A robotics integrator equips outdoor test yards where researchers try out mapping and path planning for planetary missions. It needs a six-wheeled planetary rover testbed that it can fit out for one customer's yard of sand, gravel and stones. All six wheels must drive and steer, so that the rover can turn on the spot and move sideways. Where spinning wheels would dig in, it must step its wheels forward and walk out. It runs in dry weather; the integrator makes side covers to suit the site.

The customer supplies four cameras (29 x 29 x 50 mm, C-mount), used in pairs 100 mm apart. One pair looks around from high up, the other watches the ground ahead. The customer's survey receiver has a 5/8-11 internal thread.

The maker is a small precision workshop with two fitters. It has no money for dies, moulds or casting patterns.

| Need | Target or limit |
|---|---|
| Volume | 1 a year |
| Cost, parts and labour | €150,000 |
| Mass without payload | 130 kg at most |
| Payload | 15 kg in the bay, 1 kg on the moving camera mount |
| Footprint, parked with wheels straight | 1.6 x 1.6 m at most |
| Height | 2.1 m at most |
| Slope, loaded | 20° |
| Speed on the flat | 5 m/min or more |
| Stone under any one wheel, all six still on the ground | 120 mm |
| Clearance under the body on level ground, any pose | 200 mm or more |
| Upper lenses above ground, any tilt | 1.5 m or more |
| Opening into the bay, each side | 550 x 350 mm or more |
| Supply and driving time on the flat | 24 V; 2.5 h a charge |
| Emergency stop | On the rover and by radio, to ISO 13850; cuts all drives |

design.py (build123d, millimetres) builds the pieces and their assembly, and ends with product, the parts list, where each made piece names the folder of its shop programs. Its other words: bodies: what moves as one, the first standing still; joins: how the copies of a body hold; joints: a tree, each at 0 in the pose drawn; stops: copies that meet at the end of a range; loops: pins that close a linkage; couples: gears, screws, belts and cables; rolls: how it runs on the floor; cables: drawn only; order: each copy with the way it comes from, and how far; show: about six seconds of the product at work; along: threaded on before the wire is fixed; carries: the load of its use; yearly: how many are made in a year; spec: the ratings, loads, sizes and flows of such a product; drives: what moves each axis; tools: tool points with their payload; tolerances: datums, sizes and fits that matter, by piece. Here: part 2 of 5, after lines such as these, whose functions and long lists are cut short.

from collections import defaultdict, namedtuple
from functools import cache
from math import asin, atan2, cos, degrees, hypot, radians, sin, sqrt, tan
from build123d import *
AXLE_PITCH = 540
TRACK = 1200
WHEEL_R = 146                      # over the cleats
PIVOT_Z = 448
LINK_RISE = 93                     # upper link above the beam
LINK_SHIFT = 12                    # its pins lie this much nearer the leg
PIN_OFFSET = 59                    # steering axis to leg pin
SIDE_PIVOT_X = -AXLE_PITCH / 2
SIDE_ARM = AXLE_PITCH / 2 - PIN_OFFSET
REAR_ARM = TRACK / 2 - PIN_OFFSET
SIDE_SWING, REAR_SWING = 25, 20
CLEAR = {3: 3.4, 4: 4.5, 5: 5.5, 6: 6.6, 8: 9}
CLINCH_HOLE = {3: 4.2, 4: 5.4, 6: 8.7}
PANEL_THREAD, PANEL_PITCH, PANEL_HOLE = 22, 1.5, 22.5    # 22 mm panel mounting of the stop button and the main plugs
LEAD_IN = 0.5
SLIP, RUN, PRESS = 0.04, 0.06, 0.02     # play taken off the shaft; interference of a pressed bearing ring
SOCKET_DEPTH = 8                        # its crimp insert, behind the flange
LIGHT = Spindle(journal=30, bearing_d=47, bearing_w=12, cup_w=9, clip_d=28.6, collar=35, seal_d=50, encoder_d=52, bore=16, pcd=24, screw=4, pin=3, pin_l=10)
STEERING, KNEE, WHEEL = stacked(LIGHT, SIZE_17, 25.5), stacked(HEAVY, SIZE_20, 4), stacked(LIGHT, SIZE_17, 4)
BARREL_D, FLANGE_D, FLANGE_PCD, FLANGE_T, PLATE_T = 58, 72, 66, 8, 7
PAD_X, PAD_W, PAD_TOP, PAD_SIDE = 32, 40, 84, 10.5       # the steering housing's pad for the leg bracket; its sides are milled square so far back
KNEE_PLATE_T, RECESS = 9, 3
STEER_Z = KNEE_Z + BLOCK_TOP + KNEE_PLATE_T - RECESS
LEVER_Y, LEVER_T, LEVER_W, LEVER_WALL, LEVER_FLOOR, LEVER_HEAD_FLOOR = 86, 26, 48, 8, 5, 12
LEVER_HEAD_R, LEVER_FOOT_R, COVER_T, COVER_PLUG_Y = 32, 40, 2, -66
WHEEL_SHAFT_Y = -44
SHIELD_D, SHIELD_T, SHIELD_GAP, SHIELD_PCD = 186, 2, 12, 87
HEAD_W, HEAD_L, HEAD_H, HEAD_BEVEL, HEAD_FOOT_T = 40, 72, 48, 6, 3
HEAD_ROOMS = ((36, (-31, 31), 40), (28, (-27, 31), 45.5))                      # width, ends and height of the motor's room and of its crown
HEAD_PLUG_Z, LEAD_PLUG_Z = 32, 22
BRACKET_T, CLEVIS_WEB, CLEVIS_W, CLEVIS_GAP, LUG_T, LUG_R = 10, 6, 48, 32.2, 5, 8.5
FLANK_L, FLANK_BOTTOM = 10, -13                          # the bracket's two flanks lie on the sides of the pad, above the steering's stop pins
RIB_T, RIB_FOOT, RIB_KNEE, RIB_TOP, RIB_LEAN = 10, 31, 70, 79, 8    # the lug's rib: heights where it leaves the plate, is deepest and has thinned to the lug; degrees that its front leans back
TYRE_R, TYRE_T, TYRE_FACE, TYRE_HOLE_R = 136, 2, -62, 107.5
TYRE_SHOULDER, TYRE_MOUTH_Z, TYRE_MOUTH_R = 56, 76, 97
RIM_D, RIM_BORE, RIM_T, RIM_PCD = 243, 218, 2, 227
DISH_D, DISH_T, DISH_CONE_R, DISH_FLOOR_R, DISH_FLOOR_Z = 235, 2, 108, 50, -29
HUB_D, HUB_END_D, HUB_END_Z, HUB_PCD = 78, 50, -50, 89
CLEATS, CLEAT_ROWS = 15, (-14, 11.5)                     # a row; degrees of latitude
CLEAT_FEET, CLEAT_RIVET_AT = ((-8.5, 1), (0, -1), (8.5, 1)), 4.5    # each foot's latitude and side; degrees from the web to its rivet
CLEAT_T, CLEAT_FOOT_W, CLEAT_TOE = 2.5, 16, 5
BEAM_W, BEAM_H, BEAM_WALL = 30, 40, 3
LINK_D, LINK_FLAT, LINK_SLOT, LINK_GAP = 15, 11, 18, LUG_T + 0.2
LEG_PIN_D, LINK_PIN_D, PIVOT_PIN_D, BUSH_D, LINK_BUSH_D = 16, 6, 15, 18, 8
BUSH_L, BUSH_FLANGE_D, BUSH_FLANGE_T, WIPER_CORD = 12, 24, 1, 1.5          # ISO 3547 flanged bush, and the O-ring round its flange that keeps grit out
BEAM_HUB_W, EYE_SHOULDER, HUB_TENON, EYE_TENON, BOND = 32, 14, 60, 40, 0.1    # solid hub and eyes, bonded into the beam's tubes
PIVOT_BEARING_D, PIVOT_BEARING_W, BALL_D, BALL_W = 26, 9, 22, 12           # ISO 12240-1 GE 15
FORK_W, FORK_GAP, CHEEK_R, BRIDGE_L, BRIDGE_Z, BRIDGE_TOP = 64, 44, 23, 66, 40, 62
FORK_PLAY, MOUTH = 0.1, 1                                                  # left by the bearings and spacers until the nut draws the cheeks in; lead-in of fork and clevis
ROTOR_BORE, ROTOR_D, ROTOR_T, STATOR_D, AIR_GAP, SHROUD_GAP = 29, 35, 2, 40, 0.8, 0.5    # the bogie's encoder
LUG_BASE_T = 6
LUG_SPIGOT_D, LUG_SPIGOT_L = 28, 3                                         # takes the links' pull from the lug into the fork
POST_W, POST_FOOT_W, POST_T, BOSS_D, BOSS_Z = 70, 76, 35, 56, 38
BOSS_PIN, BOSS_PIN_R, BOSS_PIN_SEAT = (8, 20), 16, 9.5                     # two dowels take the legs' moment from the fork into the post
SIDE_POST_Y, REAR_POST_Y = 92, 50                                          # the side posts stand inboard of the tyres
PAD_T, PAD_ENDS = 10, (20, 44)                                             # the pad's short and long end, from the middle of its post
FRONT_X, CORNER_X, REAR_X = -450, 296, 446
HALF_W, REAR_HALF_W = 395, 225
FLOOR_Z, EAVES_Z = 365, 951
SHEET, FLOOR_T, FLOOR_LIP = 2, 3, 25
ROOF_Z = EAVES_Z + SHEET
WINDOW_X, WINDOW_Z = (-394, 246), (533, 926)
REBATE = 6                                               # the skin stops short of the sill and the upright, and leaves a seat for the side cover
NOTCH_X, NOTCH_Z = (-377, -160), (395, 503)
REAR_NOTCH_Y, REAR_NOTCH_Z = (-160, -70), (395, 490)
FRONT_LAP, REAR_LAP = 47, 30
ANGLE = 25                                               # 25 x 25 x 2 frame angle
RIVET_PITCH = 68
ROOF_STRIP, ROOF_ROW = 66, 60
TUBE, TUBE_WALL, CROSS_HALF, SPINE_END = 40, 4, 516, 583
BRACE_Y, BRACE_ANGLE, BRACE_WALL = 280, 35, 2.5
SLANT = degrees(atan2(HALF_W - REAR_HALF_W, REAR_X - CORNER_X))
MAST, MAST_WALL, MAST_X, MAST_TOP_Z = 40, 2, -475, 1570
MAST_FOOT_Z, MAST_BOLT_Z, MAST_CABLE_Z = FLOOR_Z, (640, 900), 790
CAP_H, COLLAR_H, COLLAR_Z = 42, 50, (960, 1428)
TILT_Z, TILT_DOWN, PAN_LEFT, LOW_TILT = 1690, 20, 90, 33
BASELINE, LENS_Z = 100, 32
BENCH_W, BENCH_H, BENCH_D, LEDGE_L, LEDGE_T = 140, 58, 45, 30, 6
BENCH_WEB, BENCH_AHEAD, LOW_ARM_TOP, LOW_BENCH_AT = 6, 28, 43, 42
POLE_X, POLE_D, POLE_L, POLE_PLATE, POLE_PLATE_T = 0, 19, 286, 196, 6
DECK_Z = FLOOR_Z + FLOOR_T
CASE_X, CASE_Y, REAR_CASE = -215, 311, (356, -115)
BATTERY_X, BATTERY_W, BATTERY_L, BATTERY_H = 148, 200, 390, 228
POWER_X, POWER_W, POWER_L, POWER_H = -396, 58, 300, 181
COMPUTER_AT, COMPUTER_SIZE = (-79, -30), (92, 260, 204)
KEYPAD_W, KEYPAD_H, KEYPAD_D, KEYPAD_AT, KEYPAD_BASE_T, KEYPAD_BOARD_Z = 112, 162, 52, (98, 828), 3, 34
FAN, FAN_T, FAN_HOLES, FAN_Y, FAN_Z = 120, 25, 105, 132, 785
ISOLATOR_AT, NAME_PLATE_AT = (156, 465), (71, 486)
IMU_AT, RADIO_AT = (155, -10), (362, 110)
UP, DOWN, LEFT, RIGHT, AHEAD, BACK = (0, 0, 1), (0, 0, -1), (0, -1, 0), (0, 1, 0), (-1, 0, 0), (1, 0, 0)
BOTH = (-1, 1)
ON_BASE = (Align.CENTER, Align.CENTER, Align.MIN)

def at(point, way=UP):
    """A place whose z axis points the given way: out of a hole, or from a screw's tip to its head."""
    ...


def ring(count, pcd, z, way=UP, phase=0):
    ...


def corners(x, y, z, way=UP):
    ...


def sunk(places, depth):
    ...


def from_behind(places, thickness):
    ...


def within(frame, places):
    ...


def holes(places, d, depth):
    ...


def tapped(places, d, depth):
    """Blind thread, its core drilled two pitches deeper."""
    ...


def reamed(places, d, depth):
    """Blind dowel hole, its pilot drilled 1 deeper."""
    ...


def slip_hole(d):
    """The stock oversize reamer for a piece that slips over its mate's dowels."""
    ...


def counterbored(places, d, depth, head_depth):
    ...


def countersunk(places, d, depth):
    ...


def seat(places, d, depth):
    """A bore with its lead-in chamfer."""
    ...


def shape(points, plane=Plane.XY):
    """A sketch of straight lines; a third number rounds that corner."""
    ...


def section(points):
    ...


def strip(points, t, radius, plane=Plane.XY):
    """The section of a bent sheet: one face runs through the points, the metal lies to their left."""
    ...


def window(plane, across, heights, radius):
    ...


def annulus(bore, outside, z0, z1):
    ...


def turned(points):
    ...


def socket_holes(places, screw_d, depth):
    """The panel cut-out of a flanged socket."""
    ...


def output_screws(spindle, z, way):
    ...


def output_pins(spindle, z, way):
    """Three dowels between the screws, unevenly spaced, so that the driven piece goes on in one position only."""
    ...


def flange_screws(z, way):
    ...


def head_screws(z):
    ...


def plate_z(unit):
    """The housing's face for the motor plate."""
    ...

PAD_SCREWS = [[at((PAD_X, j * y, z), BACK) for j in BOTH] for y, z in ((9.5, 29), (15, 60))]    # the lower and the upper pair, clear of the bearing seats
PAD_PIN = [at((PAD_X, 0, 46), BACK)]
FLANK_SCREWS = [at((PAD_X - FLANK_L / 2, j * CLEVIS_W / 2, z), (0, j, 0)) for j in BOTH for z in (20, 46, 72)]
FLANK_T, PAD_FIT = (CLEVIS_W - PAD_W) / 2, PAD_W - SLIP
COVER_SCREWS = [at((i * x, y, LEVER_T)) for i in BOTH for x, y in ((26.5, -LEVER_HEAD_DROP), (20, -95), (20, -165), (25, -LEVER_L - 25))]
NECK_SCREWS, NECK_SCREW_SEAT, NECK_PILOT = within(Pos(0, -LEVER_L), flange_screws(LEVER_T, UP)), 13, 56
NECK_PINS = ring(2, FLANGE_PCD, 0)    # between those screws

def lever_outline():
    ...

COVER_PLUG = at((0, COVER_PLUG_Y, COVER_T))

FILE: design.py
@cache
def make_lever_cover():
    with BuildPart() as part:
        extrude(lever_outline(), COVER_T)
        holes(sunk(COVER_SCREWS, LEVER_T - COVER_T), CLEAR[3], COVER_T)
        socket_holes([COVER_PLUG], CLINCH_HOLE[3], COVER_T)
    return part.part


NECK_L = LEVER_Y - WHEEL_SHAFT_Y - plate_z(WHEEL) - PLATE_T
NECK_R, NECK_ROOM_R, NECK_MOUTH_R, NECK_RIM_T, SHIELD_Z = 37.5, 30, 26, 4.5, NECK_L - SHIELD_GAP
NECK_WAIST, NECK_WAIST_Z = NECK_ROOM_R + 3, 14      # turned down between the threads for the cartridge and the shield's rim
SHIELD_SCREWS = ring(4, SHIELD_PCD, SHIELD_Z + SHIELD_T, UP, 45)
DRIVE_NECK = [(NECK_ROOM_R, 0), (FLANGE_D / 2 + 0.02, 0), (FLANGE_D / 2 + 0.02, -2, 0.3), (NECK_R, -2, 0.3), (NECK_R, NECK_WAIST_Z), (NECK_WAIST, NECK_WAIST_Z),
              (NECK_WAIST, SHIELD_Z - NECK_RIM_T), (48, SHIELD_Z - NECK_RIM_T, LEAD_IN), (48, SHIELD_Z, LEAD_IN),
              (NECK_R, SHIELD_Z), (NECK_R, NECK_L, LEAD_IN), ((NECK_PILOT - SLIP) / 2, NECK_L), ((NECK_PILOT - SLIP) / 2, NECK_L + 3, 0.3), (NECK_MOUTH_R, NECK_L + 3, 0.3),
              (NECK_MOUTH_R, NECK_L - 2), (NECK_ROOM_R, NECK_L - 6)]


@cache
def make_drive_neck():
    with BuildPart() as part:
        revolve(section(DRIVE_NECK), Axis.Z)
        tapped(flange_screws(NECK_L, UP), 3, 8.5)
        reamed(sunk(NECK_PINS, -NECK_L), 3, 5)
        tapped(flange_screws(0, DOWN), 3, 11)
        holes(sunk(SHIELD_SCREWS, SHIELD_T), 3, NECK_RIM_T)
    return part.part


@cache
def make_wheel_shield():
    """Stands still in the tyre's mouth and keeps gravel out."""
    with BuildPart() as part:
        with BuildSketch(Plane.XY.offset(SHIELD_Z)):
            Circle(SHIELD_D / 2)
            Circle(NECK_R + 0.2, mode=Mode.SUBTRACT)
        extrude(amount=SHIELD_T)
        holes(SHIELD_SCREWS, CLEAR[3], SHIELD_T)
    return part.part


HEAD_PLUGS = [at((0, HEAD_L / 2, HEAD_PLUG_Z), RIGHT), at((0, -HEAD_L / 2, LEAD_PLUG_Z), LEFT)]


@cache
def make_steering_head():
    """A socket at each end, with 12 between its insert and the motor for the cores to turn in, and 7.5 over the motor for those that cross it and for the slack."""
    with BuildPart() as part:
        with BuildSketch():
            RectangleRounded(HEAD_W, HEAD_L, 2)
        extrude(amount=HEAD_H)
        with BuildSketch() as foot:
            Circle(FLANGE_D / 2)
            Rectangle(FLANGE_D + 1, HEAD_L - 4, mode=Mode.INTERSECT)
            RectangleRounded(HEAD_W, HEAD_L, 2)
            fillet([v for v in foot.vertices() if abs(hypot(v.X, v.Y) - FLANGE_D / 2) < 0.01 and abs(v.Y) > 1], 7.5)
        extrude(amount=HEAD_FOOT_T)
        for x, y, turn in ((HEAD_W / 2, 0, 90), (-HEAD_W / 2, 0, 90), (0, -HEAD_L / 2, 0)):
            with Locations(Pos(x, y, HEAD_H) * Rot(0, 0, turn) * Rot(45, 0, 0)):
                Box(2 * HEAD_L, HEAD_BEVEL * sqrt(2), HEAD_BEVEL * sqrt(2), mode=Mode.SUBTRACT)
        for width, ends, height in HEAD_ROOMS:
            extrude(window(Plane.XY, (-width / 2, width / 2), ends, 5.5), height, mode=Mode.SUBTRACT)
        holes(head_screws(HEAD_FOOT_T), CLEAR[3], HEAD_FOOT_T)
        socket_holes(HEAD_PLUGS, 3, SOCKET_DEPTH)
    return part.part


ON_PAD = Pos(0, 0, STEER_Z - PIVOT_Z)      # the steering housing, seen from the bracket
BRACKET_FACE, BRACKET_TOP, LUG_X = PAD_X + BRACKET_T, STEER_Z + PAD_TOP - PIVOT_Z, PIN_OFFSET - LINK_SHIFT
BRACKET_SCREWS = [within(ON_PAD, sunk(pair, -grip)) for pair, grip in zip(PAD_SCREWS, (CLEVIS_WEB, BRACKET_T))]
EYE_ROOM_TOP, CORNER_R, BLEND_R = 14, 5.5, 8    # the plate is thinned to the web up to here, for the beam's eye


def mouths(places, length):
    """The lead-ins of a fork: each cuts the edge that runs along its x."""
    with Locations(*[place * Rot(45, 0, 0) for place in places]):
        Box(length, MOUTH * sqrt(2), MOUTH * sqrt(2), mode=Mode.SUBTRACT)

def rib_outline():
    """The lug seen along its pin: it leans out to pass the housing's flange."""
    lean, back = radians(RIB_LEAN), LUG_X - LUG_R
    nose = (LUG_X + LUG_R * cos(lean), LINK_RISE + LUG_R * sin(lean))
    with BuildSketch(Plane.XZ) as sketch:
        add(shape([(PAD_X, BEAM_H / 2), (BRACKET_FACE, BEAM_H / 2), (BRACKET_FACE, RIB_FOOT, 10), (nose[0] + (nose[1] - RIB_KNEE) * tan(lean), RIB_KNEE, 10), nose,
                   (back, LINK_RISE), (back, RIB_KNEE - 0.5, BLEND_R), (PAD_X, BRACKET_TOP + CORNER_R)]))
        with Locations((LUG_X, LINK_RISE)):
            Circle(LUG_R)
    return sketch.sketch


@cache
def make_leg_bracket():
    """Origin on the steering axis at the height of the leg pin; x toward the beam. With 2.1 kN in the link, either way, the lug's neck and its rib see 150 MPa, and the upper screws 3 kN at most.
    Its flanks fit the pad's sides and take the twist of a stalled wheel, 144 N m, as 2.6 kN at their ends; a dowel sets its height."""
    r, flank = BEAM_H / 2, PAD_X - FLANK_L
    with BuildPart() as part:
        extrude(rib_outline(), RIB_T / 2, both=True)
        with BuildSketch(Plane.YZ.offset(PAD_X)):
            for j in BOTH:
                add(shape([(j * LUG_T / 2, RIB_TOP - BLEND_R, BLEND_R), (j * CLEVIS_W / 2, RIB_TOP - BLEND_R), (j * CLEVIS_W / 2, 2 * LINK_RISE), (j * LUG_T / 2, 2 * LINK_RISE)]))
        extrude(amount=PIN_OFFSET, mode=Mode.SUBTRACT)
        with BuildSketch(Plane.XZ):
            add(shape([(PAD_X, -r), (PIN_OFFSET, -r), (PIN_OFFSET, r), (BRACKET_FACE, r, BLEND_R), (BRACKET_FACE, BRACKET_TOP), (flank, BRACKET_TOP, 4), (flank, FLANK_BOTTOM, 4), (PAD_X, FLANK_BOTTOM)]))
            with Locations((PIN_OFFSET, 0)):
                Circle(r)
        extrude(amount=CLEVIS_W / 2, both=True)
        with BuildSketch(Plane.YZ.offset(PAD_X)):
            with Locations((0, BRACKET_TOP)):
                Rectangle(RIB_T + 2 * CORNER_R, 2 * CORNER_R)
            with Locations(*[(j * (RIB_T / 2 + CORNER_R), BRACKET_TOP + CORNER_R) for j in BOTH]):
                Circle(CORNER_R, mode=Mode.SUBTRACT)
        extrude(amount=BRACKET_T)
        with Locations((BRACKET_FACE, 0, 0)):
            Box(PIN_OFFSET, CLEVIS_GAP, 2 * (r + BLEND_R), align=(Align.MIN, Align.CENTER, Align.CENTER), mode=Mode.SUBTRACT)
        extrude(window(Plane.YZ.offset(PAD_X + CLEVIS_WEB), (-CLEVIS_GAP / 2, CLEVIS_GAP / 2), (-2 * r, EYE_ROOM_TOP), CORNER_R), BRACKET_T, mode=Mode.SUBTRACT)
        half = [(PAD_X, PAD_W / 2), (flank + LEAD_IN, PAD_W / 2), (flank, PAD_W / 2 + LEAD_IN)]
        extrude(shape(half + [(x, -y) for x, y in half[::-1]]), LINK_RISE, both=True, mode=Mode.SUBTRACT)
        mouths([Pos(PIN_OFFSET + r, j * CLEVIS_GAP / 2, 0) * Rot(0, 90, 0) for j in BOTH], BEAM_H)
        holes([at((PIN_OFFSET, CLEVIS_W / 2, 0), RIGHT)], LEG_PIN_D, CLEVIS_W)
        holes([at((LUG_X, LUG_T / 2, LINK_RISE), RIGHT)], LINK_BUSH_D, LUG_T)
        countersunk(BRACKET_SCREWS[0], 5, CLEVIS_WEB)
        holes(BRACKET_SCREWS[1], CLEAR[5], BRACKET_T)
        holes(within(ON_PAD, sunk(PAD_PIN, -BRACKET_T)), 6, BRACKET_T)
        holes(within(ON_PAD, FLANK_SCREWS), CLEAR[4], FLANK_T)
    return part.part


# ================================================================ wheel
RIM_SCREWS = ring(8, RIM_PCD, TYRE_FACE - RIM_T - DISH_T, DOWN)
DISH_SCREWS = ring(8, HUB_PCD, DISH_FLOOR_Z, DOWN)
CLEAT_PLACES = [Rot(0, 0, (k + (1 - row) / 2) * 360 / CLEATS - 90) * Rot(0, -latitude, 0) for row, latitude in enumerate(CLEAT_ROWS) for k in range(CLEATS)]
FOOT_RIVETS = [Rot(0, latitude, 0) * Rot(0, 0, side * CLEAT_RIVET_AT) * at((TYRE_R + CLEAT_T, 0, 0), BACK) for latitude, side in CLEAT_FEET]
CLEAT_RIVETS = [cleat * rivet for cleat in CLEAT_PLACES for rivet in FOOT_RIVETS]


def tyre_line(inset):
    """The tyre's outer face, or the face that lies so far inside it, from the rim flange round to the mouth."""
    r, face = TYRE_R - inset, TYRE_FACE + inset
    rim = Vector(sqrt(r * r - face * face), face)
    a, b = Vector(sqrt(TYRE_R ** 2 - TYRE_SHOULDER ** 2), TYRE_SHOULDER), Vector(TYRE_MOUTH_R, TYRE_MOUTH_Z)
    way = (b - a).normalized()
    mouth = b + Vector(-way.Y, way.X) * inset
    shoulder = mouth - way * (mouth.dot(way) + sqrt(mouth.dot(way) ** 2 - mouth.length ** 2 + r * r))
    with BuildLine() as line:
        Line((TYRE_HOLE_R, face), rim)
        ThreePointArc(rim, (r, 0), shoulder)
        Line(shoulder, mouth)
        for corner, radius in ((rim, 5), (shoulder, 10)):
            fillet(line.vertices().sort_by_distance(corner)[0], radius - inset)
    return line.wire()


@cache
def make_tyre():
    outer, inner = tyre_line(0), tyre_line(TYRE_T)
    with BuildPart() as part:
        with BuildSketch(Plane.XZ):
            with BuildLine():
                add([outer, inner])
                for end in (0, 1):
                    Line(*[sorted([wire @ 0, wire @ 1], key=lambda p: p.Y)[end] for wire in (outer, inner)])
            make_face()
        revolve(axis=Axis.Z)
        holes(CLEAT_RIVETS, 3.1, CLEAT_T + TYRE_T + 1)
        holes(RIM_SCREWS, CLINCH_HOLE[3], DISH_T + RIM_T + TYRE_T)
    return part.part


DISH_LINE = [(DISH_D / 2, TYRE_FACE - RIM_T - DISH_T), (DISH_CONE_R, TYRE_FACE - RIM_T - DISH_T), (DISH_FLOOR_R, DISH_FLOOR_Z), (HUB_D / 2 + 0.2, DISH_FLOOR_Z)]


@cache
def make_dish():
    with BuildPart() as part:
        revolve(strip(DISH_LINE[::-1], DISH_T, DISH_T, Plane.XZ), Axis.Z)
        holes(RIM_SCREWS, CLEAR[3], DISH_T)
        holes(DISH_SCREWS, CLEAR[3], DISH_T)
    return part.part


@cache
def make_rim_ring():
    with BuildPart() as part:
        with BuildSketch():
            Circle(RIM_D / 2)
            Circle(RIM_BORE / 2, mode=Mode.SUBTRACT)
            with PolarLocations(RIM_PCD / 2, len(RIM_SCREWS)):
                Circle(CLEAR[3] / 2, mode=Mode.SUBTRACT)
        extrude(amount=RIM_T)
    return part.part


@cache
def make_cleat():
    """Origin at the wheel's centre, x radial: an arched web on three feet, the middle one to the other side, each flat on the tyre at its rivet.
    A stalled wheel puts 308 N on its tip, 2.2 N m on the bends: 45 MPa shared by the three, 135 on one alone, where 5052-H32 bears 160 or more."""
    t, tip, tilt = CLEAT_T, WHEEL_R, radians(CLEAT_RIVET_AT)
    heel, toe = (TYRE_R + t / 2 * sin(tilt)) / cos(tilt), (TYRE_R * cos(tilt) - CLEAT_TOE * sin(tilt), TYRE_R * sin(tilt) + CLEAT_TOE * cos(tilt))
    root = heel + 2 * t * tan(radians(45) - tilt / 2)    # where the bends end
    with BuildPart() as part:
        with BuildSketch(Plane.XZ.offset(-t / 2)) as web:
            Circle(tip)
            for j in BOTH:
                with Locations(Rot(0, 0, j * CLEAT_FEET[-1][0]) * Pos(0, j * (CLEAT_FOOT_W / 2 + tip))):
                    Rectangle(2 * tip, 2 * tip, mode=Mode.SUBTRACT)
            fillet(web.vertices().group_by(Axis.X)[-1], 3)
            with BuildSketch(mode=Mode.SUBTRACT):
                Rectangle(2 * tip, 2 * tip)
                for latitude, _ in CLEAT_FEET:
                    with Locations(Rot(0, 0, latitude) * Pos(root, 0)):
                        Rectangle(tip, 2 * tip, align=(Align.MIN, Align.CENTER), mode=Mode.SUBTRACT)
        extrude(amount=t)
        for latitude, side in CLEAT_FEET:
            plane = Plane(Rot(0, latitude, 0) * Rot(90 - side * 90, 0, 0))
            extrude(strip([toe, (heel, -t / 2), (root + 1, -t / 2)], t, t, plane), CLEAT_FOOT_W / 2, both=True)
        fillet([edge for edge in part.edges() if abs(edge.length - t) < 0.01 and abs(edge.center().Y) > toe[1] - 1], 5)
        holes(FOOT_RIVETS, 3.1, t)
    return part.part


HUB_FLANGE_Z = DISH_FLOOR_Z + DISH_T
HUB = [(0, HUB_END_Z), (HUB_END_D / 2, HUB_END_Z), (HUB_D / 2, DISH_FLOOR_Z - 4), (HUB_D / 2, HUB_FLANGE_Z), (48.5, HUB_FLANGE_Z, LEAD_IN), (48.5, HUB_FLANGE_Z + 6, LEAD_IN),
       (BARREL_D / 2 + 1, HUB_FLANGE_Z + 6, LEAD_IN), (BARREL_D / 2 + 1, WHEEL_SHAFT_Y + 9), (27.5, WHEEL_SHAFT_Y + RECESS), (LIGHT.collar / 2, WHEEL_SHAFT_Y + RECESS, 0.3), (LIGHT.collar / 2, WHEEL_SHAFT_Y), (0, WHEEL_SHAFT_Y)]


@cache
def make_hub():
    with BuildPart() as part:
        revolve(section(HUB), Axis.Z)
        holes(output_screws(LIGHT, HUB_END_Z, DOWN), CLEAR[4], WHEEL_SHAFT_Y - HUB_END_Z)
        holes(output_pins(LIGHT, HUB_END_Z, DOWN), slip_hole(LIGHT.pin), WHEEL_SHAFT_Y - HUB_END_Z)
        holes(sunk(DISH_SCREWS, DISH_T), 3, 6)
    return part.part


@cache
def make_hub_washer():
    with BuildPart() as part:
        Cylinder(17, 2, align=ON_BASE)
        holes(output_screws(LIGHT, 2, UP), CLEAR[4], 2)
        Hole(6)
    return part.part


# ================================================================ bogie
LUG_SCREWS = corners(20, 14, LUG_BASE_T)
STOP_SCREWS = [at((0, j * 6, BRIDGE_Z), DOWN) for j in BOTH]
BOSS_SCREWS = [at((i * 14, FORK_W / 2, BOSS_Z + k * 13), RIGHT) for i in BOTH for k in BOTH]
BOSS_PINS = [at((0, FORK_W / 2, BOSS_Z + k * BOSS_PIN_R), RIGHT) for k in BOTH]
BOSS_GRIP, BOSS_BORE = 36, 22      # from the fork to the heads of its screws; the boss is bored between them for lightness
POST_FOOT_Z = FLOOR_Z + PAD_T - PIVOT_Z
# About the middle of the post's foot: four screws and two dowels beside the tube, and two bolts right through it
POST_SCREWS, POST_PINS, POST_BOLTS = corners(32, 10, 0, DOWN), [at((i * 32, 0, 0), DOWN) for i in BOTH], [at((0, j * 10, 0), DOWN) for j in BOTH]
STATOR_SCREWS = [at((i * 18, FORK_W / 2, 11), RIGHT) for i in BOTH]
LEG_PIN_HEAD, LEG_PIN_L, LEG_PIN_BORE = (22, 2), CLEVIS_W - RUN, (10, 28)    # shorter than the clevis, so that its end screw clamps it there; bored for lightness
LEG_PIN = [(LEG_PIN_BORE[0] / 2, -LEG_PIN_HEAD[1], LEAD_IN), (LEG_PIN_HEAD[0] / 2, -LEG_PIN_HEAD[1], LEAD_IN), (LEG_PIN_HEAD[0] / 2, 0), (LEG_PIN_D / 2 - 0.015, 0), (LEG_PIN_D / 2 - 0.015, LEG_PIN_L, 1),
           (0, LEG_PIN_L), (0, LEG_PIN_BORE[1]), (LEG_PIN_BORE[0] / 2, LEG_PIN_BORE[1])]
LINK_PIN = [(0, -2), (4.5, -2, LEAD_IN), (4.5, 0), ((LINK_PIN_D - SLIP) / 2, 0), ((LINK_PIN_D - SLIP) / 2, LINK_FLAT + 0.05), (2, LINK_FLAT + 0.05), (2, LINK_FLAT + 0.85),
            ((LINK_PIN_D - SLIP) / 2, LINK_FLAT + 0.85), ((LINK_PIN_D - SLIP) / 2, LINK_FLAT + 2.5, LEAD_IN), (0, LINK_FLAT + 2.5)]    # groove for DIN 6799 4
PIVOT_GRIP = FORK_W - 6
PIVOT_PIN = [(0, -2.8), (10.5, -2.8, LEAD_IN), (10.5, 0), (PIVOT_PIN_D / 2 - 0.01, 0), (PIVOT_PIN_D / 2 - 0.01, PIVOT_GRIP - 2, LEAD_IN), (3.9, PIVOT_GRIP - 2), (3.9, PIVOT_GRIP + 1),
             (5, PIVOT_GRIP + 1), (5, PIVOT_GRIP + 12, 1), (0, PIVOT_GRIP + 12)]
HUB_LAND = BEAM_HUB_W / 2 - PIVOT_BEARING_W
BALL_Y = HUB_LAND + PIVOT_BEARING_W / 2
TENON_W, TENON_H, TENON_RIM, TENON_WINDOW = BEAM_W - 2 * (BEAM_WALL + BOND), BEAM_H - 2 * (BEAM_WALL + BOND), 6, 28
SPACER_D, SPACER_L = 19, (FORK_GAP - FORK_PLAY - BALL_W) / 2 - BALL_Y
INNER_SPACER = annulus(PIVOT_PIN_D + 0.1, SPACER_D, 0, 2 * BALL_Y - BALL_W)
CHEEK_SPACER = [(PIVOT_PIN_D / 2, 0, 0.3), (SPACER_D / 2, 0, 0.3), (SPACER_D / 2, SPACER_L, 0.3), (PIVOT_PIN_D / 2, SPACER_L, 0.3)]    # a close fit on the pin: it centres the encoder's stator


def tenon_middle(length):
    """From a tenon's shoulder to the middle of its window."""
    return length - TENON_RIM - TENON_WINDOW / 2


def tenon(shoulder, length, i):
    """It is bonded into the tube with epoxy, and a screw from below locks it."""
    h, middle = TENON_H / 2, i * (shoulder + tenon_middle(length))
    with Locations((i * (shoulder + length / 2), 0, 0)):
        Box(length, TENON_W, TENON_H)
    chamfer(edges().group_by(Axis((0, 0, 0), (i, 0, 0)))[-1], 1)
    extrude(window(Plane.XZ, (middle - TENON_WINDOW / 2, middle + TENON_WINDOW / 2), (TENON_RIM - h, h - TENON_RIM), 6), TENON_W / 2, both=True, mode=Mode.SUBTRACT)
    holes([at((middle, 0, -h), DOWN)], 4, TENON_RIM)


def beam_screws(arm):
    return [at((x, 0, -BEAM_H / 2), DOWN) for x in (CHEEK_R + tenon_middle(HUB_TENON), arm - EYE_SHOULDER - tenon_middle(EYE_TENON))]


@cache
def make_beam_hub():
    """The solid middle of a beam, with the seats of the pivot bearings: 105 MPa at the bore with both rear wheels stalled. The spigot round one seat centres the encoder's rotor."""
    with BuildPart() as part:
        Box(2 * CHEEK_R, BEAM_HUB_W, BEAM_H)
        for i in BOTH:
            tenon(CHEEK_R, HUB_TENON, i)
        with Locations(at((0, BEAM_HUB_W / 2, 0), RIGHT)):
            Cylinder((ROTOR_BORE - SLIP) / 2, ROTOR_T, align=ON_BASE)
        for j, rise in zip(BOTH, (0, ROTOR_T)):
            seat([at((0, j * (BEAM_HUB_W / 2 + rise), 0), (0, j, 0))], PIVOT_BEARING_D - PRESS, PIVOT_BEARING_W + rise)
        holes([at((0, HUB_LAND, 0), RIGHT)], BALL_D + 1, 2 * HUB_LAND)
    return part.part


@cache
def make_beam_eye():
    with BuildPart() as part:
        with BuildSketch(Plane.XZ):
            Circle(BEAM_H / 2)
            Rectangle(BEAM_H, BEAM_H, align=(Align.MAX, Align.CENTER), mode=Mode.SUBTRACT)
            Rectangle(EYE_SHOULDER, BEAM_H, align=(Align.MAX, Align.CENTER))
        extrude(amount=BEAM_W / 2, both=True)
        tenon(EYE_SHOULDER, EYE_TENON, -1)
        seat([at((0, j * BEAM_W / 2, 0), (0, j, 0)) for j in BOTH], BUSH_D, BEAM_W)
    return part.part


def beam(arm):
    """The box tube between the hub and one eye."""
    with BuildPart() as part:
        with BuildSketch(Plane.YZ.offset(CHEEK_R)):
            Rectangle(BEAM_W, BEAM_H)
            Rectangle(BEAM_W - 2 * BEAM_WALL, BEAM_H - 2 * BEAM_WALL, mode=Mode.SUBTRACT)
        extrude(amount=arm - EYE_SHOULDER - CHEEK_R)
        holes(beam_screws(arm), CLEAR[4], BEAM_WALL)
    return part.part


def link(arm):
    """A rod with a forked, flatted eye at each end."""
    with BuildPart() as part:
        Cylinder(LINK_D / 2, arm + LINK_D, rotation=(0, 90, 0))
        for i in BOTH:
            with BuildSketch(Plane.XZ):
                with Locations((i * (arm / 2 + LINK_D / 2), 0)):
                    Rectangle(LINK_D, 2 * LINK_D)
                with Locations((i * (arm / 2 - 1), 0)):
                    Circle(LINK_D / 2 + 0.5, mode=Mode.SUBTRACT)
            extrude(amount=LINK_D, both=True, mode=Mode.SUBTRACT)
            with Locations((i * arm / 2, 0, 0)):
                Box(2 * LINK_SLOT, LINK_GAP, 2 * LINK_D, mode=Mode.SUBTRACT)
                with Locations((0, LINK_FLAT / 2 + 2, 0), (0, -LINK_FLAT / 2 - 2, 0)):
                    Box(LINK_SLOT, 4, 2 * LINK_D, mode=Mode.SUBTRACT)
        holes([at((i * arm / 2, LINK_D / 2, 0), RIGHT) for i in BOTH], LINK_PIN_D, LINK_D)
    return part.part


@cache
def make_side_beam():
    return beam(SIDE_ARM)


@cache
def make_rear_beam():
    return beam(REAR_ARM)


@cache
def make_side_link():
    return link(SIDE_ARM)


@cache
def make_rear_link():
    return link(REAR_ARM)


@cache
def make_pivot_fork():
    with BuildPart() as part:
        with BuildSketch(Plane.XZ):
            half = [(CHEEK_R, 0), (CHEEK_R, BRIDGE_Z, 8), (BRIDGE_L / 2, BRIDGE_Z), (BRIDGE_L / 2, BRIDGE_TOP, 2)]
            add(shape(half + [(-p[0], *p[1:]) for p in half[::-1]]))
            Circle(CHEEK_R)
        extrude(amount=FORK_W / 2, both=True)
        with Locations((0, 0, BRIDGE_Z)):
            Box(2 * BRIDGE_L, FORK_GAP, 2 * BRIDGE_TOP, align=(Align.CENTER, Align.CENTER, Align.MAX), mode=Mode.SUBTRACT)
        mouths([Pos(0, j * FORK_GAP / 2, -CHEEK_R) for j in BOTH], BRIDGE_L)
        holes([at((0, FORK_W / 2, 0), RIGHT)], PIVOT_PIN_D, FORK_W)
        holes(STATOR_SCREWS, CLEAR[3], (FORK_W - FORK_GAP) / 2)
        holes([at((0, FORK_W / 2, 0), RIGHT), at((0, -FORK_W / 2, 0), LEFT)], 26, (FORK_W - PIVOT_GRIP) / 2)
        tapped(sunk(LUG_SCREWS, LUG_BASE_T - BRIDGE_TOP), 4, 7.5)
        seat([at((0, 0, BRIDGE_TOP))], LUG_SPIGOT_D, LUG_SPIGOT_L + LEAD_IN)
        tapped(STOP_SCREWS, 4, 10)
        holes(BOSS_SCREWS[0::2], 6, (FORK_W - FORK_GAP) / 2)
        tapped(BOSS_SCREWS[1::2], 6, 11)
        holes(BOSS_PINS[:1], BOSS_PIN[0], (FORK_W - FORK_GAP) / 2)
        reamed(BOSS_PINS[1:], BOSS_PIN[0], BOSS_PIN_SEAT)
    return part.part


@cache
def make_link_lug():
    rise, half = LINK_RISE - BRIDGE_TOP, LINK_SHIFT + LUG_R
    with BuildPart() as part:
        with BuildSketch():
            RectangleRounded(52, 40, 4)
        extrude(amount=LUG_BASE_T)
        extrude(shape([(-half, 0), (half, 0), (half, rise + LUG_R, LUG_R), (-half, rise + LUG_R, LUG_R)], Plane.XZ), LUG_T / 2, both=True)
        with Locations((0, 0, -LUG_SPIGOT_L)):
            Cylinder((LUG_SPIGOT_D - SLIP) / 2, LUG_SPIGOT_L, align=ON_BASE)
        chamfer(part.faces().sort_by(Axis.Z)[0].edges(), LEAD_IN)
        holes([at((i * LINK_SHIFT, LUG_T / 2, rise), RIGHT) for i in BOTH], LINK_BUSH_D, LUG_T)
        holes(LUG_SCREWS, CLEAR[4], LUG_BASE_T)
    return part.part


STOP_W, STOP_SEAT = BEAM_W + 6, 7      # it spans both webs of the beam; from the bridge down to the heads of its screws


def bogie_stop(swing):
    """Nylon block under the fork's bridge: the beam lands flat on one of its two slopes."""
    def slope(x):
        return BEAM_H / 2 / cos(radians(swing)) + x * tan(radians(swing))
    end = BRIDGE_L / 2
    with BuildPart() as part:
        extrude(shape([(-end, BRIDGE_Z), (-end, slope(end)), (-8, slope(8)), (8, slope(8)), (end, slope(end)), (end, BRIDGE_Z)], Plane.XZ), STOP_W / 2, both=True)
        counterbored(sunk(STOP_SCREWS, slope(8) - BRIDGE_Z), 4, BRIDGE_Z, BRIDGE_Z - slope(8) - STOP_SEAT)
    return part.part


@cache
def make_side_stop():
    return bogie_stop(SIDE_SWING)


@cache
def make_rear_stop():
    return bogie_stop(REAR_SWING)


def post_foot(face_y):
    return Pos(0, face_y + POST_T / 2, POST_FOOT_Z)


def post(face_y):
    with BuildPart() as part:
        with BuildSketch(Plane.XZ.offset(-face_y)):
            Polygon((-POST_FOOT_W / 2, POST_FOOT_Z), (POST_FOOT_W / 2, POST_FOOT_Z), (POST_W / 2, BOSS_Z), (-POST_W / 2, BOSS_Z), align=None)
            with Locations((0, BOSS_Z)):
                Circle(POST_W / 2)
        extrude(amount=-POST_T)
        with BuildSketch(Plane.XZ.offset(-face_y)):
            with Locations((0, BOSS_Z)):
                Circle(BOSS_D / 2)
        extrude(amount=face_y - FORK_W / 2)
        with BuildSketch(Plane.XZ.offset(-face_y - POST_T)):
            with Locations((0, -22)):
                RectangleRounded(POST_W - 18, 56, 10)
        extrude(amount=POST_T - 8, mode=Mode.SUBTRACT)
        length = face_y + POST_T - FORK_W / 2
        counterbored(sunk(BOSS_SCREWS, -length), 6, length, length - BOSS_GRIP)
        holes([at((0, face_y + POST_T, BOSS_Z), RIGHT)], BOSS_BORE, length - 14)
        tapped(within(post_foot(face_y), POST_SCREWS + POST_BOLTS), 6, 17)
        reamed(within(post_foot(face_y), POST_PINS), 6, 9)
        reamed(from_behind(BOSS_PINS, 0), BOSS_PIN[0], BOSS_PIN[1] - BOSS_PIN_SEAT + LEAD_IN)
    return part.part


@cache
def make_pivot_post():
    return post(REAR_POST_Y)


@cache
def make_side_post():
    return post(SIDE_POST_Y)


@cache
def make_leg_pin():
    """On a rear leg a step cocks it with 187 N m: 4.7 kN and 37 MPa in each cheek, 55 MPa in the pin, and about 110 at the edges of bushes that bear 250."""
    with BuildPart() as part:
        revolve(section(LEG_PIN), Axis.Z)
        tapped([at((0, 0, LEG_PIN_L))], 6, 12)
    return part.part


@cache
def make_link_pin():
    return turned(LINK_PIN)


@cache
def make_pivot_pin():
    return turned(PIVOT_PIN)


ENCODER_AT = Pos(0, BEAM_HUB_W / 2, 0) * Rot(-90, 0, 0)
STATOR_THREADS = within(ENCODER_AT.inverse(), sunk(STATOR_SCREWS, (FORK_W - FORK_GAP) / 2))


@cache
def make_beam_bush():
    bore, seat_r, end = LEG_PIN_D / 2, BUSH_D / 2 + 0.02, BUSH_L - BUSH_FLANGE_T
    return turned([(bore, -BUSH_FLANGE_T, 0.3), (BUSH_FLANGE_D / 2, -BUSH_FLANGE_T), (BUSH_FLANGE_D / 2, 0), (seat_r, 0), (seat_r, end, LEAD_IN), (bore, end)])


@cache
def make_bogie_stator():
    """z is the pivot's axis, from the hub's face. Its rim shrouds the rotor, and its two ears are screwed to the fork's cheek."""
    back = (FORK_GAP - BEAM_HUB_W) / 2
    with BuildPart() as part:
        with BuildSketch(Plane.XY.offset(SHROUD_GAP)):
            Circle(STATOR_D / 2)
            with Locations(*plan(STATOR_THREADS)):
                Circle(3.5)
        extrude(amount=back - SHROUD_GAP)
        chamfer(part.faces().sort_by(Axis.Z)[-1].edges(), 0.3)
        holes([at((0, 0, 0), DOWN)], ROTOR_D + 2 * SHROUD_GAP, ROTOR_T + AIR_GAP)
        seat([at((0, 0, back))], SPACER_D + 0.02, back)
        holes(STATOR_THREADS, 3, back)
    return part.part


@cache
def make_inner_spacer():
    return turned(INNER_SPACER)


@cache
def make_cheek_spacer():
    return turned(CHEEK_SPACER)


CABLE_D = 9
TIED_AT = [(2, 12.2), (11, 6)]     # (y, z) of the two cables beside a link


@cache
def make_cable_tie():
    with BuildPart() as part:
        with BuildSketch(Plane.YZ) as loop:
            with BuildLine():
                CenterArc((0, 0), LINK_D / 2 + 0.02, 0, 360)
                for centre in TIED_AT:
                    CenterArc(centre, CABLE_D / 2 + 0.4, 0, 360)
            make_hull()
            inside = loop.sketch_local
            offset(amount=1.2)
            add(inside, mode=Mode.SUBTRACT)
        extrude(amount=2.2, both=True)
    return part.part


# ================================================================ chassis frame: 40 x 40 tube, 4 thick and 2.5 in the braces, TIG welded
TUBE_Z = FLOOR_Z - TUBE / 2
SPINE_START = SIDE_PIVOT_X + TUBE / 2
CROSS_BOLTS = [at((SIDE_PIVOT_X, y, DECK_Z)) for y in (-240, -80, 80, 240)]
SPINE_BOLTS = [at((x, 0, DECK_Z)) for x in (-160, 10, 280, 415)]
BRACE_RUN = (BRACE_Y - TUBE / 2) / sin(radians(BRACE_ANGLE))
CRUSH_D, CRUSH_BORE, CRUSH_L = 10, 7, TUBE - TUBE_WALL    # the bolts of floor and posts clamp through these sleeves
BOGIES = {"left": Pos(SIDE_PIVOT_X, -TRACK / 2, PIVOT_Z), "right": Pos(SIDE_PIVOT_X, TRACK / 2, PIVOT_Z) * Rot(0, 0, 180), "rear": Pos(AXLE_PITCH, 0, PIVOT_Z) * Rot(0, 0, 90)}
POST_FEET = {"left": post_foot(SIDE_POST_Y), "right": post_foot(SIDE_POST_Y), "rear": post_foot(REAR_POST_Y)}
POST_BOLTS_AT = {name: within(frame * POST_FEET[name], POST_BOLTS) for name, frame in BOGIES.items()}

def square_tube(side, wall, x0, x1):
    with BuildPart() as part:
        with BuildSketch(Plane.YZ.offset(x0)):
            Rectangle(side, side)
            Rectangle(side - 2 * wall, side - 2 * wall, mode=Mode.SUBTRACT)
        extrude(amount=x1 - x0)
    return part.part


def bolt_ways(along):
    holes([at((x, 0, TUBE / 2)) for x in along], CLEAR[6], TUBE_WALL)
    holes([at((x, 0, -TUBE / 2), DOWN) for x in along], CRUSH_D + 0.2, TUBE_WALL)


@cache
def make_cross_tube():
    with BuildPart() as part:
        add(square_tube(TUBE, TUBE_WALL, -CROSS_HALF, CROSS_HALF))
        bolt_ways([bolt.position.Y for bolt in CROSS_BOLTS + POST_BOLTS_AT["left"] + POST_BOLTS_AT["right"]])
    return part.part


@cache
def make_spine_tube():
    with BuildPart() as part:
        add(square_tube(TUBE, TUBE_WALL, SPINE_START, SPINE_END))
        bolt_ways([bolt.position.X for bolt in SPINE_BOLTS + POST_BOLTS_AT["rear"]])
    return part.part


@cache
def make_crush_sleeve():
    return turned(annulus(CRUSH_BORE, CRUSH_D, 0, CRUSH_L))


@cache
def make_brace_tube():
    w, a = TUBE / 2, tan(radians(BRACE_ANGLE))
    with BuildPart() as part:
        add(square_tube(TUBE, BRACE_WALL, -TUBE, BRACE_RUN + TUBE))
        extrude(shape([(-w * a, -w), (BRACE_RUN + w / a, -w), (BRACE_RUN - w / a, w), (w * a, w)]), TUBE, both=True, mode=Mode.INTERSECT)
        holes([at((BRACE_RUN / 2, 0, -w), DOWN)], 4, BRACE_WALL)    # vent
    return part.part


@cache
def make_tube_cap():
    with BuildPart() as part:
        with BuildSketch():
            RectangleRounded(TUBE - 1, TUBE - 1, 1)
        extrude(amount=SHEET)
    return part.part


@cache
def make_post_pad():
    """Welded all round with a fillet of 4, which stays 3 clear of the screws' heads and 2.5 of the rear wall. With both rear wheels stalled, 225 N m and the weight
    put 22 MPa on that weld (section modulus 11 100), where as-welded 6061 bears 100; the post's two bolts pass through the tube and would hold it without."""
    with BuildPart() as part:
        extrude(window(Plane.XY, (-POST_FOOT_W / 2 - 3, POST_FOOT_W / 2 + 3), (-PAD_ENDS[0], PAD_ENDS[1]), 4), PAD_T)
        holes(POST_SCREWS + POST_BOLTS, CLEAR[6], PAD_T)
        holes(POST_PINS, 6, PAD_T)
    return part.part


# ================================================================ body panels and their frame
def mirrored(places):
    """The same places on the other side of the rover."""
    turn = [(p.position, Plane(p).z_dir) for p in places]
    return [at((p.X, -p.Y, p.Z), (n.X, -n.Y, n.Z)) for p, n in turn]


def both_sides(places):
    return places + mirrored(places)


def on_wall(wall, along, heights, proud=0):
    return [wall * at((u, -proud, z), LEFT) for u in along for z in heights]


def spread(count, pitch):
    return [(k - (count - 1) / 2) * pitch for k in range(count)]


# Walls: x runs along the wall, y points into the body, the origin is on the outer face.
SIDE_WALL = Pos(sum(WINDOW_X) / 2, -HALF_W, 0)
SLANT_WALL = Pos((CORNER_X + REAR_X) / 2, -(HALF_W + REAR_HALF_W) / 2, 0) * Rot(0, 0, SLANT)
FRONT_WALL = Pos(FRONT_X, 0, 0) * Rot(0, 0, -90)
REAR_WALL = Pos(REAR_X - SHEET, 0, 0) * Rot(0, 0, 90)
SLANT_L = hypot(REAR_X - CORNER_X, HALF_W - REAR_HALF_W)
WINDOW_L = WINDOW_X[1] - WINDOW_X[0]
LEG_HOLE = 14                                        # from an angle's corner to its holes
RAIL_Z, SILL_Z, LIP_Z = EAVES_Z - LEG_HOLE, WINDOW_Z[0] - LEG_HOLE, FLOOR_Z + 16
ROW_Z, PAIR_Z, PAIR_GAP = 703, 443, 10
LAP_ROW = [ROW_Z + u for u in spread(8, RIVET_PITCH)]
WINDOW_ROW = [WINDOW_Z[0] - 18] + LAP_ROW[1:]
UPRIGHT_U, FRONT_LAP_U = WINDOW_L / 2 + LEG_HOLE, -WINDOW_L / 2 - 26
UPRIGHT_ENDS = (PAIR_Z - 10, EAVES_Z - SHEET)
UPRIGHT_Z, UPRIGHT_L = sum(UPRIGHT_ENDS) / 2, UPRIGHT_ENDS[1] - UPRIGHT_ENDS[0]

# Frame angles: length, rivets in the upright leg, clinch nuts and rivets in the level leg.
SIDE_RAIL = (WINDOW_L - 1, spread(5, 149), spread(5, 156), [])
SILL_RAIL = (WINDOW_L - 1, spread(9, RIVET_PITCH), [], [])
SLANT_RAIL = (192, spread(3, 84), spread(2, 130), [])
FRONT_RAIL = (776, spread(5, 170), [-378, -350, -220, -40, 40, 220, 350, 378], [])
REAR_RAIL = (390, spread(3, 150), [-180, -80, -40, 0, 40, 80, 180], [])
ROOF_BEAM = (830, [], spread(2, 160), [u for u in spread(13, RIVET_PITCH) if abs(u) > POLE_PLATE / 2 + 10])

SIDE_RIVETS = (on_wall(SIDE_WALL, SIDE_RAIL[1], [RAIL_Z]) + on_wall(SIDE_WALL, SILL_RAIL[1], [SILL_Z]) + on_wall(SIDE_WALL, [UPRIGHT_U], WINDOW_ROW)
               + on_wall(SIDE_WALL, [UPRIGHT_U + u for u in spread(2, PAIR_GAP)], [PAIR_Z]) + on_wall(SLANT_WALL, SLANT_RAIL[1], [RAIL_Z]))
SIDE_LIP_RIVETS = on_wall(SIDE_WALL, SILL_RAIL[1] + [UPRIGHT_U, UPRIGHT_U + 17], [LIP_Z]) + on_wall(SLANT_WALL, SLANT_RAIL[1], [LIP_Z])
FRONT_LAP_RIVETS = on_wall(SIDE_WALL, [FRONT_LAP_U], WINDOW_ROW, SHEET) + on_wall(SIDE_WALL, [FRONT_LAP_U, FRONT_LAP_U + PAIR_GAP], [PAIR_Z], SHEET)
REAR_LAP_RIVETS = on_wall(REAR_WALL, [17 - REAR_HALF_W], LAP_ROW, SHEET)
FRONT_RIVETS, FRONT_LIP_RIVETS = on_wall(FRONT_WALL, FRONT_RAIL[1], [RAIL_Z]), on_wall(FRONT_WALL, [u for u in FRONT_RAIL[1] if u], [LIP_Z])
REAR_RIVETS, REAR_LIP_RIVETS = (on_wall(REAR_WALL, REAR_RAIL[1], [z]) for z in (RAIL_Z, LIP_Z))
NAME_RIVETS = [at((NAME_PLATE_AT[0] + i * 28, -HALF_W - 1, NAME_PLATE_AT[1] + k * 11), LEFT) for i in BOTH for k in BOTH]

ISOLATOR = Pos(ISOLATOR_AT[0], -HALF_W, ISOLATOR_AT[1]) * Rot(90, 0, 0)
ISOLATOR_SCREWS = corners(19, 19, 0)
KEYPAD = SLANT_WALL * Pos(KEYPAD_AT[0] - SLANT_L / 2, 0, KEYPAD_AT[1]) * Rot(90, 0, 0)
KEYPAD_SCREWS = corners(KEYPAD_W / 2 + 5, KEYPAD_H / 2 - 7, 0)
FANS = [REAR_WALL * Pos(i * FAN_Y, 0, FAN_Z) * Rot(90, 0, 0) for i in BOTH]
FAN_SCREWS = corners(FAN_HOLES / 2, FAN_HOLES / 2, 0)
REAR_GROMMET = at((REAR_X - SHEET, -40, 530), BACK)
STOP_DISC = (PANEL_HOLE, 60, 1)    # between the stop button and the wall
STOP_BUTTON = at((REAR_X - SHEET + STOP_DISC[2], 20, 700), BACK)    # below the fans, where no side cover reaches


def roof_screws(wall, along):
    return [wall * at((u, SHEET + LEG_HOLE, ROOF_Z)) for u in along]


LID_SCREWS = roof_screws(SIDE_WALL, SIDE_RAIL[2]) + roof_screws(SLANT_WALL, SLANT_RAIL[2]) + roof_screws(FRONT_WALL, [220, 378]) + roof_screws(REAR_WALL, [-180, -80])
STRIP_SCREWS = roof_screws(FRONT_WALL, [-40, 40]) + roof_screws(REAR_WALL, [-40, 40])
FRONT_EYE, REAR_EYE = roof_screws(FRONT_WALL, [350]), roof_screws(REAR_WALL, [0])
ROOF_RIVETS = [at((u, j * ROOF_ROW, ROOF_Z)) for u in ROOF_BEAM[3] for j in BOTH]
POLE_PLATE_SCREWS = [at((POLE_X + u, j * ROOF_ROW, ROOF_Z)) for u in ROOF_BEAM[2] for j in BOTH]
IMU_SCREWS = [at((IMU_AT[0] + i * 25, IMU_AT[1], ROOF_Z)) for i in BOTH]
RADIO_SCREWS = [at((RADIO_AT[0] + i * 40, RADIO_AT[1], EAVES_Z), DOWN) for i in BOTH]
POLE_CABLE_AT, RADIO_CABLE_AT = (-60, 25), (215, 30)

CASES = [Pos(CASE_X, -CASE_Y, DECK_Z), Pos(CASE_X, CASE_Y, DECK_Z) * Rot(0, 0, 180), Pos(*REAR_CASE, DECK_Z) * Rot(0, 0, 90)]
CASE_FEET = [at((i * 85, 0, 0), DOWN) for i in BOTH]
BATTERY, POWER_BOX, COMPUTER = Pos(BATTERY_X, 0, DECK_Z), Pos(POWER_X, 0, DECK_Z), Pos(*COMPUTER_AT, DECK_Z)
PACK_SCREWS, COMPUTER_FEET = corners(65, 130, 0, DOWN), corners(30, 68, 0, DOWN)
EAR_Y, EAR_W, EAR_L = 130, 50, 26
BATTERY_FEET = corners(BATTERY_W / 2 + LEG_HOLE, EAR_Y, 0)
POWER_FEET = [at((i * 16, y, 0), DOWN) for i in BOTH for y in (-96, 122)]
POWER_UNITS = {"Fuse block": ((0, -44), (46, 88, 130)), "Safety relay": ((14, 53), (22.5, 99, 114)), "Network switch": ((-12, 53), (28, 99, 114))}    # place and size
UNIT_FEET, CONTACTOR_FEET, SECOND_CONTACTOR_AT = [at((0, j * 30, 0), DOWN) for j in BOTH], [at((i * 12, 0, 0), DOWN) for i in BOTH], (0, -120)
UNIT_SCREWS = [foot for spot, _ in POWER_UNITS.values() for foot in within(Pos(*spot), UNIT_FEET)] + within(Pos(*SECOND_CONTACTOR_AT), CONTACTOR_FEET)
FLOOR_SCREWS = {"cases": [p for case in CASES for p in within(case, CASE_FEET)], "computer": within(COMPUTER, COMPUTER_FEET), "power": within(POWER_BOX, POWER_FEET)}
MAST_BOLTS = [at((FRONT_X, 0, z), AHEAD) for z in MAST_BOLT_Z]
MAST_FOOT_BOLT = at((FRONT_X, 0, LIP_Z), AHEAD)    # ties the mast to the floor's lip
MAST_CABLE_HOLE = at((FRONT_X, 0, MAST_CABLE_Z), AHEAD)


def frame_angle(length, rivets, nuts, top_rivets):
    with BuildPart() as part:
        extrude(shape([(0, 0), (0, -ANGLE), (SHEET, -ANGLE), (SHEET, -SHEET), (ANGLE, -SHEET), (ANGLE, 0)], Plane.YZ), length / 2, both=True)
        for places, d in (([at((u, 0, -LEG_HOLE), LEFT) for u in rivets], 4.1), ([at((u, LEG_HOLE, 0)) for u in nuts], CLINCH_HOLE[4]), ([at((u, LEG_HOLE, 0)) for u in top_rivets], 4.1)):
            if places:
                holes(places, d, SHEET)
    return part.part


@cache
def make_side_rail():
    return frame_angle(*SIDE_RAIL)


@cache
def make_sill_rail():
    return frame_angle(*SILL_RAIL)


@cache
def make_slant_rail():
    return frame_angle(*SLANT_RAIL)


@cache
def make_front_rail():
    return frame_angle(*FRONT_RAIL)


@cache
def make_rear_rail():
    return frame_angle(*REAR_RAIL)


def upright(j):
    """The left and the right one lie end for end."""
    with BuildPart() as part:
        add(frame_angle(UPRIGHT_L, [j * (UPRIGHT_Z - z) for z in WINDOW_ROW], [], []))
        holes([at((j * (UPRIGHT_Z - PAIR_Z), 0, u - LEG_HOLE), LEFT) for u in spread(2, PAIR_GAP)], 4.1, SHEET)
    return part.part


@cache
def make_upright():
    return upright(-1)


@cache
def make_right_upright():
    return upright(1)


@cache
def make_roof_beam():
    return frame_angle(*ROOF_BEAM)


@cache
def side_wall():
    """The left wall without its fittings: side, cut-off corner and a lap for the rear wall."""
    line = [(FRONT_X + 6, -HALF_W), (CORNER_X, -HALF_W), (REAR_X, -REAR_HALF_W), (REAR_X, REAR_LAP - REAR_HALF_W)]
    with BuildPart() as part:
        extrude(strip(line, SHEET, SHEET, Plane.XY.offset(FLOOR_Z)), EAVES_Z - FLOOR_Z)
        for across, heights in (((WINDOW_X[0], WINDOW_X[1] + REBATE), (WINDOW_Z[0] - REBATE, WINDOW_Z[1])), (NOTCH_X, NOTCH_Z)):
            extrude(window(Plane.XZ.offset(HALF_W), across, heights, 3), -SHEET, mode=Mode.SUBTRACT)
        holes(SIDE_RIVETS + SIDE_LIP_RIVETS + FRONT_LAP_RIVETS + REAR_LAP_RIVETS, 4.1, 2 * SHEET)
    return part.part


@cache
def make_left_wall():
    with BuildPart() as part:
        add(side_wall())
        holes([ISOLATOR], 38, SHEET)
        holes(within(ISOLATOR, ISOLATOR_SCREWS), CLINCH_HOLE[3], SHEET)
        holes(within(KEYPAD, KEYPAD_SCREWS), CLINCH_HOLE[4], SHEET)
        holes(NAME_RIVETS, 2.1, SHEET + 1)
    return part.part


@cache
def make_right_wall():
    with BuildPart() as part:
        add(side_wall())
        mirror(about=Plane.XZ, mode=Mode.REPLACE)
    return part.part


@cache
def make_front_wall():
    w = HALF_W + SHEET
    with BuildPart() as part:
        extrude(strip([(FRONT_X + FRONT_LAP, w), (FRONT_X, w), (FRONT_X, -w), (FRONT_X + FRONT_LAP, -w)], SHEET, SHEET, Plane.XY.offset(FLOOR_Z)), EAVES_Z - FLOOR_Z)
        chamfer(part.edges().group_by(Axis.X)[-1].filter_by(Axis.Y), 5)
        holes(FRONT_RIVETS + FRONT_LIP_RIVETS + both_sides(FRONT_LAP_RIVETS), 4.1, SHEET)
        holes(MAST_BOLTS, CLEAR[8], SHEET)
        holes([MAST_FOOT_BOLT], CLEAR[6], SHEET)
        holes([MAST_CABLE_HOLE], 24, SHEET)
    return part.part


@cache
def make_rear_wall():
    plane, w = Plane.YZ.offset(REAR_X - SHEET), REAR_HALF_W - 4
    with BuildPart() as part:
        extrude(window(plane, (-w, w), (FLOOR_Z, EAVES_Z), 2), -SHEET)
        extrude(window(plane, REAR_NOTCH_Y, REAR_NOTCH_Z, 10), -SHEET, mode=Mode.SUBTRACT)
        holes(REAR_RIVETS + REAR_LIP_RIVETS + both_sides(REAR_LAP_RIVETS), 4.1, 2 * SHEET)
        with BuildSketch(*[Plane(fan) for fan in FANS]):    # keeps fingers in the bay off the blades
            for u in spread(9, 12):
                with Locations((u, 0)):
                    SlotOverall(2 * round(sqrt((FAN / 2 - 3) ** 2 - u * u)) - 2, 9, rotation=90)
        extrude(amount=-SHEET, mode=Mode.SUBTRACT)
        holes([p for fan in FANS for p in within(fan, FAN_SCREWS)], CLINCH_HOLE[4], SHEET)
        holes([REAR_GROMMET], 22, SHEET)
        holes([STOP_BUTTON], PANEL_HOLE, SHEET + STOP_DISC[2])
    return part.part


@cache
def make_floor():
    """A tray with six lips for the walls."""
    setback, x1 = 2 * FLOOR_T, REAR_X - SHEET
    inset = SHEET + setback
    knee = (CORNER_X - inset * tan(radians(SLANT / 2)), inset - HALF_W)
    left = [(FRONT_X + inset, knee[1]), knee, (x1 - inset, knee[1] + (x1 - inset - knee[0]) * tan(radians(SLANT)))]
    rim = left + [(x, -y) for x, y in left[::-1]]
    with BuildPart() as part:
        extrude(shape(rim, Plane.XY.offset(FLOOR_Z)), FLOOR_T)
        for a, b in zip(rim, rim[1:] + rim[:1]):
            run = Vector(*a) - Vector(*b)
            way = run.normalized()
            plane = Plane(Vector(*b, FLOOR_Z) + way * 3, x_dir=(-way.Y, way.X, 0), z_dir=way)
            extrude(strip([(-2, 0), (setback, 0), (setback, FLOOR_LIP)], FLOOR_T, FLOOR_T, plane), run.length - 6)
        holes(both_sides(SIDE_LIP_RIVETS) + FRONT_LIP_RIVETS + REAR_LIP_RIVETS, 4.1, SHEET + FLOOR_T)
        holes([MAST_FOOT_BOLT], CLINCH_HOLE[6], SHEET + FLOOR_T)
        holes(CROSS_BOLTS + SPINE_BOLTS, CLEAR[6], FLOOR_T)
        holes(sunk(sum(FLOOR_SCREWS.values(), []), -FLOOR_T), CLEAR[4], FLOOR_T)
        holes(within(BATTERY, BATTERY_FEET), CLINCH_HOLE[6], FLOOR_T)
        holes(within(BATTERY, sunk(PACK_SCREWS, -FLOOR_T)), 12, FLOOR_T)    # the screw heads under the two cases drop in and place them
        holes(within(POWER_BOX, sunk(UNIT_SCREWS, -FLOOR_T)), 9, FLOOR_T)
    return part.part


@cache
def make_left_roof():
    y = -ROOF_STRIP - 0.5
    with BuildPart() as part:
        extrude(shape([(FRONT_X, y), (FRONT_X, -HALF_W, 4), (CORNER_X, -HALF_W, 4), (REAR_X, -REAR_HALF_W, 4), (REAR_X, y)], Plane.XY.offset(EAVES_Z)), SHEET)
        holes(LID_SCREWS + FRONT_EYE, CLEAR[4], SHEET)
    return part.part


@cache
def make_right_roof():
    with BuildPart() as part:
        add(make_left_roof())
        mirror(about=Plane.XZ, mode=Mode.REPLACE)
        holes(RADIO_SCREWS, CLEAR[4], SHEET)
    return part.part


@cache
def make_roof_strip():
    with BuildPart() as part:
        extrude(window(Plane.XY.offset(EAVES_Z), (FRONT_X, REAR_X), (-ROOF_STRIP, ROOF_STRIP), 1), SHEET)
        holes(ROOF_RIVETS, 4.1, SHEET)
        holes(STRIP_SCREWS + REAR_EYE + POLE_PLATE_SCREWS, CLEAR[4], SHEET)
        holes(IMU_SCREWS, CLINCH_HOLE[3], SHEET)
        holes([at((*POLE_CABLE_AT, ROOF_Z))], 10, SHEET)
        holes([at((*RADIO_CABLE_AT, ROOF_Z))], 22, SHEET)
    return part.part


@cache
def make_name_plate():
    with BuildPart() as part:
        with BuildSketch():
            RectangleRounded(64, 30, 1)
        extrude(amount=1)
        holes(corners(28, 11, 1), 2.1, 1)
    return part.part


# ================================================================ mast and stereo benches
SPACER_T = FRONT_X - MAST_X - MAST / 2
DOUBLER_T, CONTROLLER_AT, CONTROLLER_SIZE = 8, (72, 687), (90, 110, 32)
STRAP_SCREWS = [at((i * (CONTROLLER_SIZE[0] / 2 + 14), 0, SHEET)) for i in BOTH]
CONTROLLER_FEET = [at((0, j * 35, 0), DOWN) for j in BOTH]
CONTROLLER = Pos(FRONT_X + SHEET + DOUBLER_T, *CONTROLLER_AT) * Plane.YZ.location
CAP_SCREWS = [at((i * MAST / 2, 0, MAST_TOP_Z - 12), (i, 0, 0)) for i in BOTH] + [at((-MAST / 2, 0, MAST_TOP_Z - 28), AHEAD)]
MAST_PORTS = [at((0, MAST / 2, z), RIGHT) for z in (MAST_TOP_Z - 50, COLLAR_Z[0] + COLLAR_H + 25)]
CAP_FLANGE_T, CAP_PCD = 20, 43
MAST_CAP = [(0, -35), (MAST / 2 - MAST_WALL - 0.05, -35, 1), (MAST / 2 - MAST_WALL - 0.05, CAP_H - CAP_FLANGE_T), (25, CAP_H - CAP_FLANGE_T, LEAD_IN), (25, CAP_H, 1), (0, CAP_H)]
PTU_SCREWS = ring(4, CAP_PCD, CAP_H - CAP_FLANGE_T, DOWN, 45)
COLLAR_LEG, COLLAR_BACK, COLLAR_REACH = 5, 8, 18
COLLAR_SCREWS = [at((-MAST / 2 - 9, j * (MAST / 2 + COLLAR_LEG), z), (0, j, 0)) for j in BOTH for z in (17, 33)]
COLLAR_CLAMPS = [at((MAST / 2 + COLLAR_BACK, 0, z), BACK) for z in (12, 38)]
LOW_BENCH = Pos(-MAST / 2 - LOW_ARM_TOP, 0, COLLAR_H) * Rot(0, 0, -90) * Rot(LOW_TILT, 0, 0) * Pos(0, -LOW_BENCH_AT, 0)
LEDGE_SCREWS = [at((i * 10, y, LEDGE_T)) for i in BOTH for y in (-8, -22)]
CAMERA_SCREWS = [at((i * BENCH_W / 2, y, LENS_Z), (i, 0, 0)) for i in BOTH for y in (14, 34)]
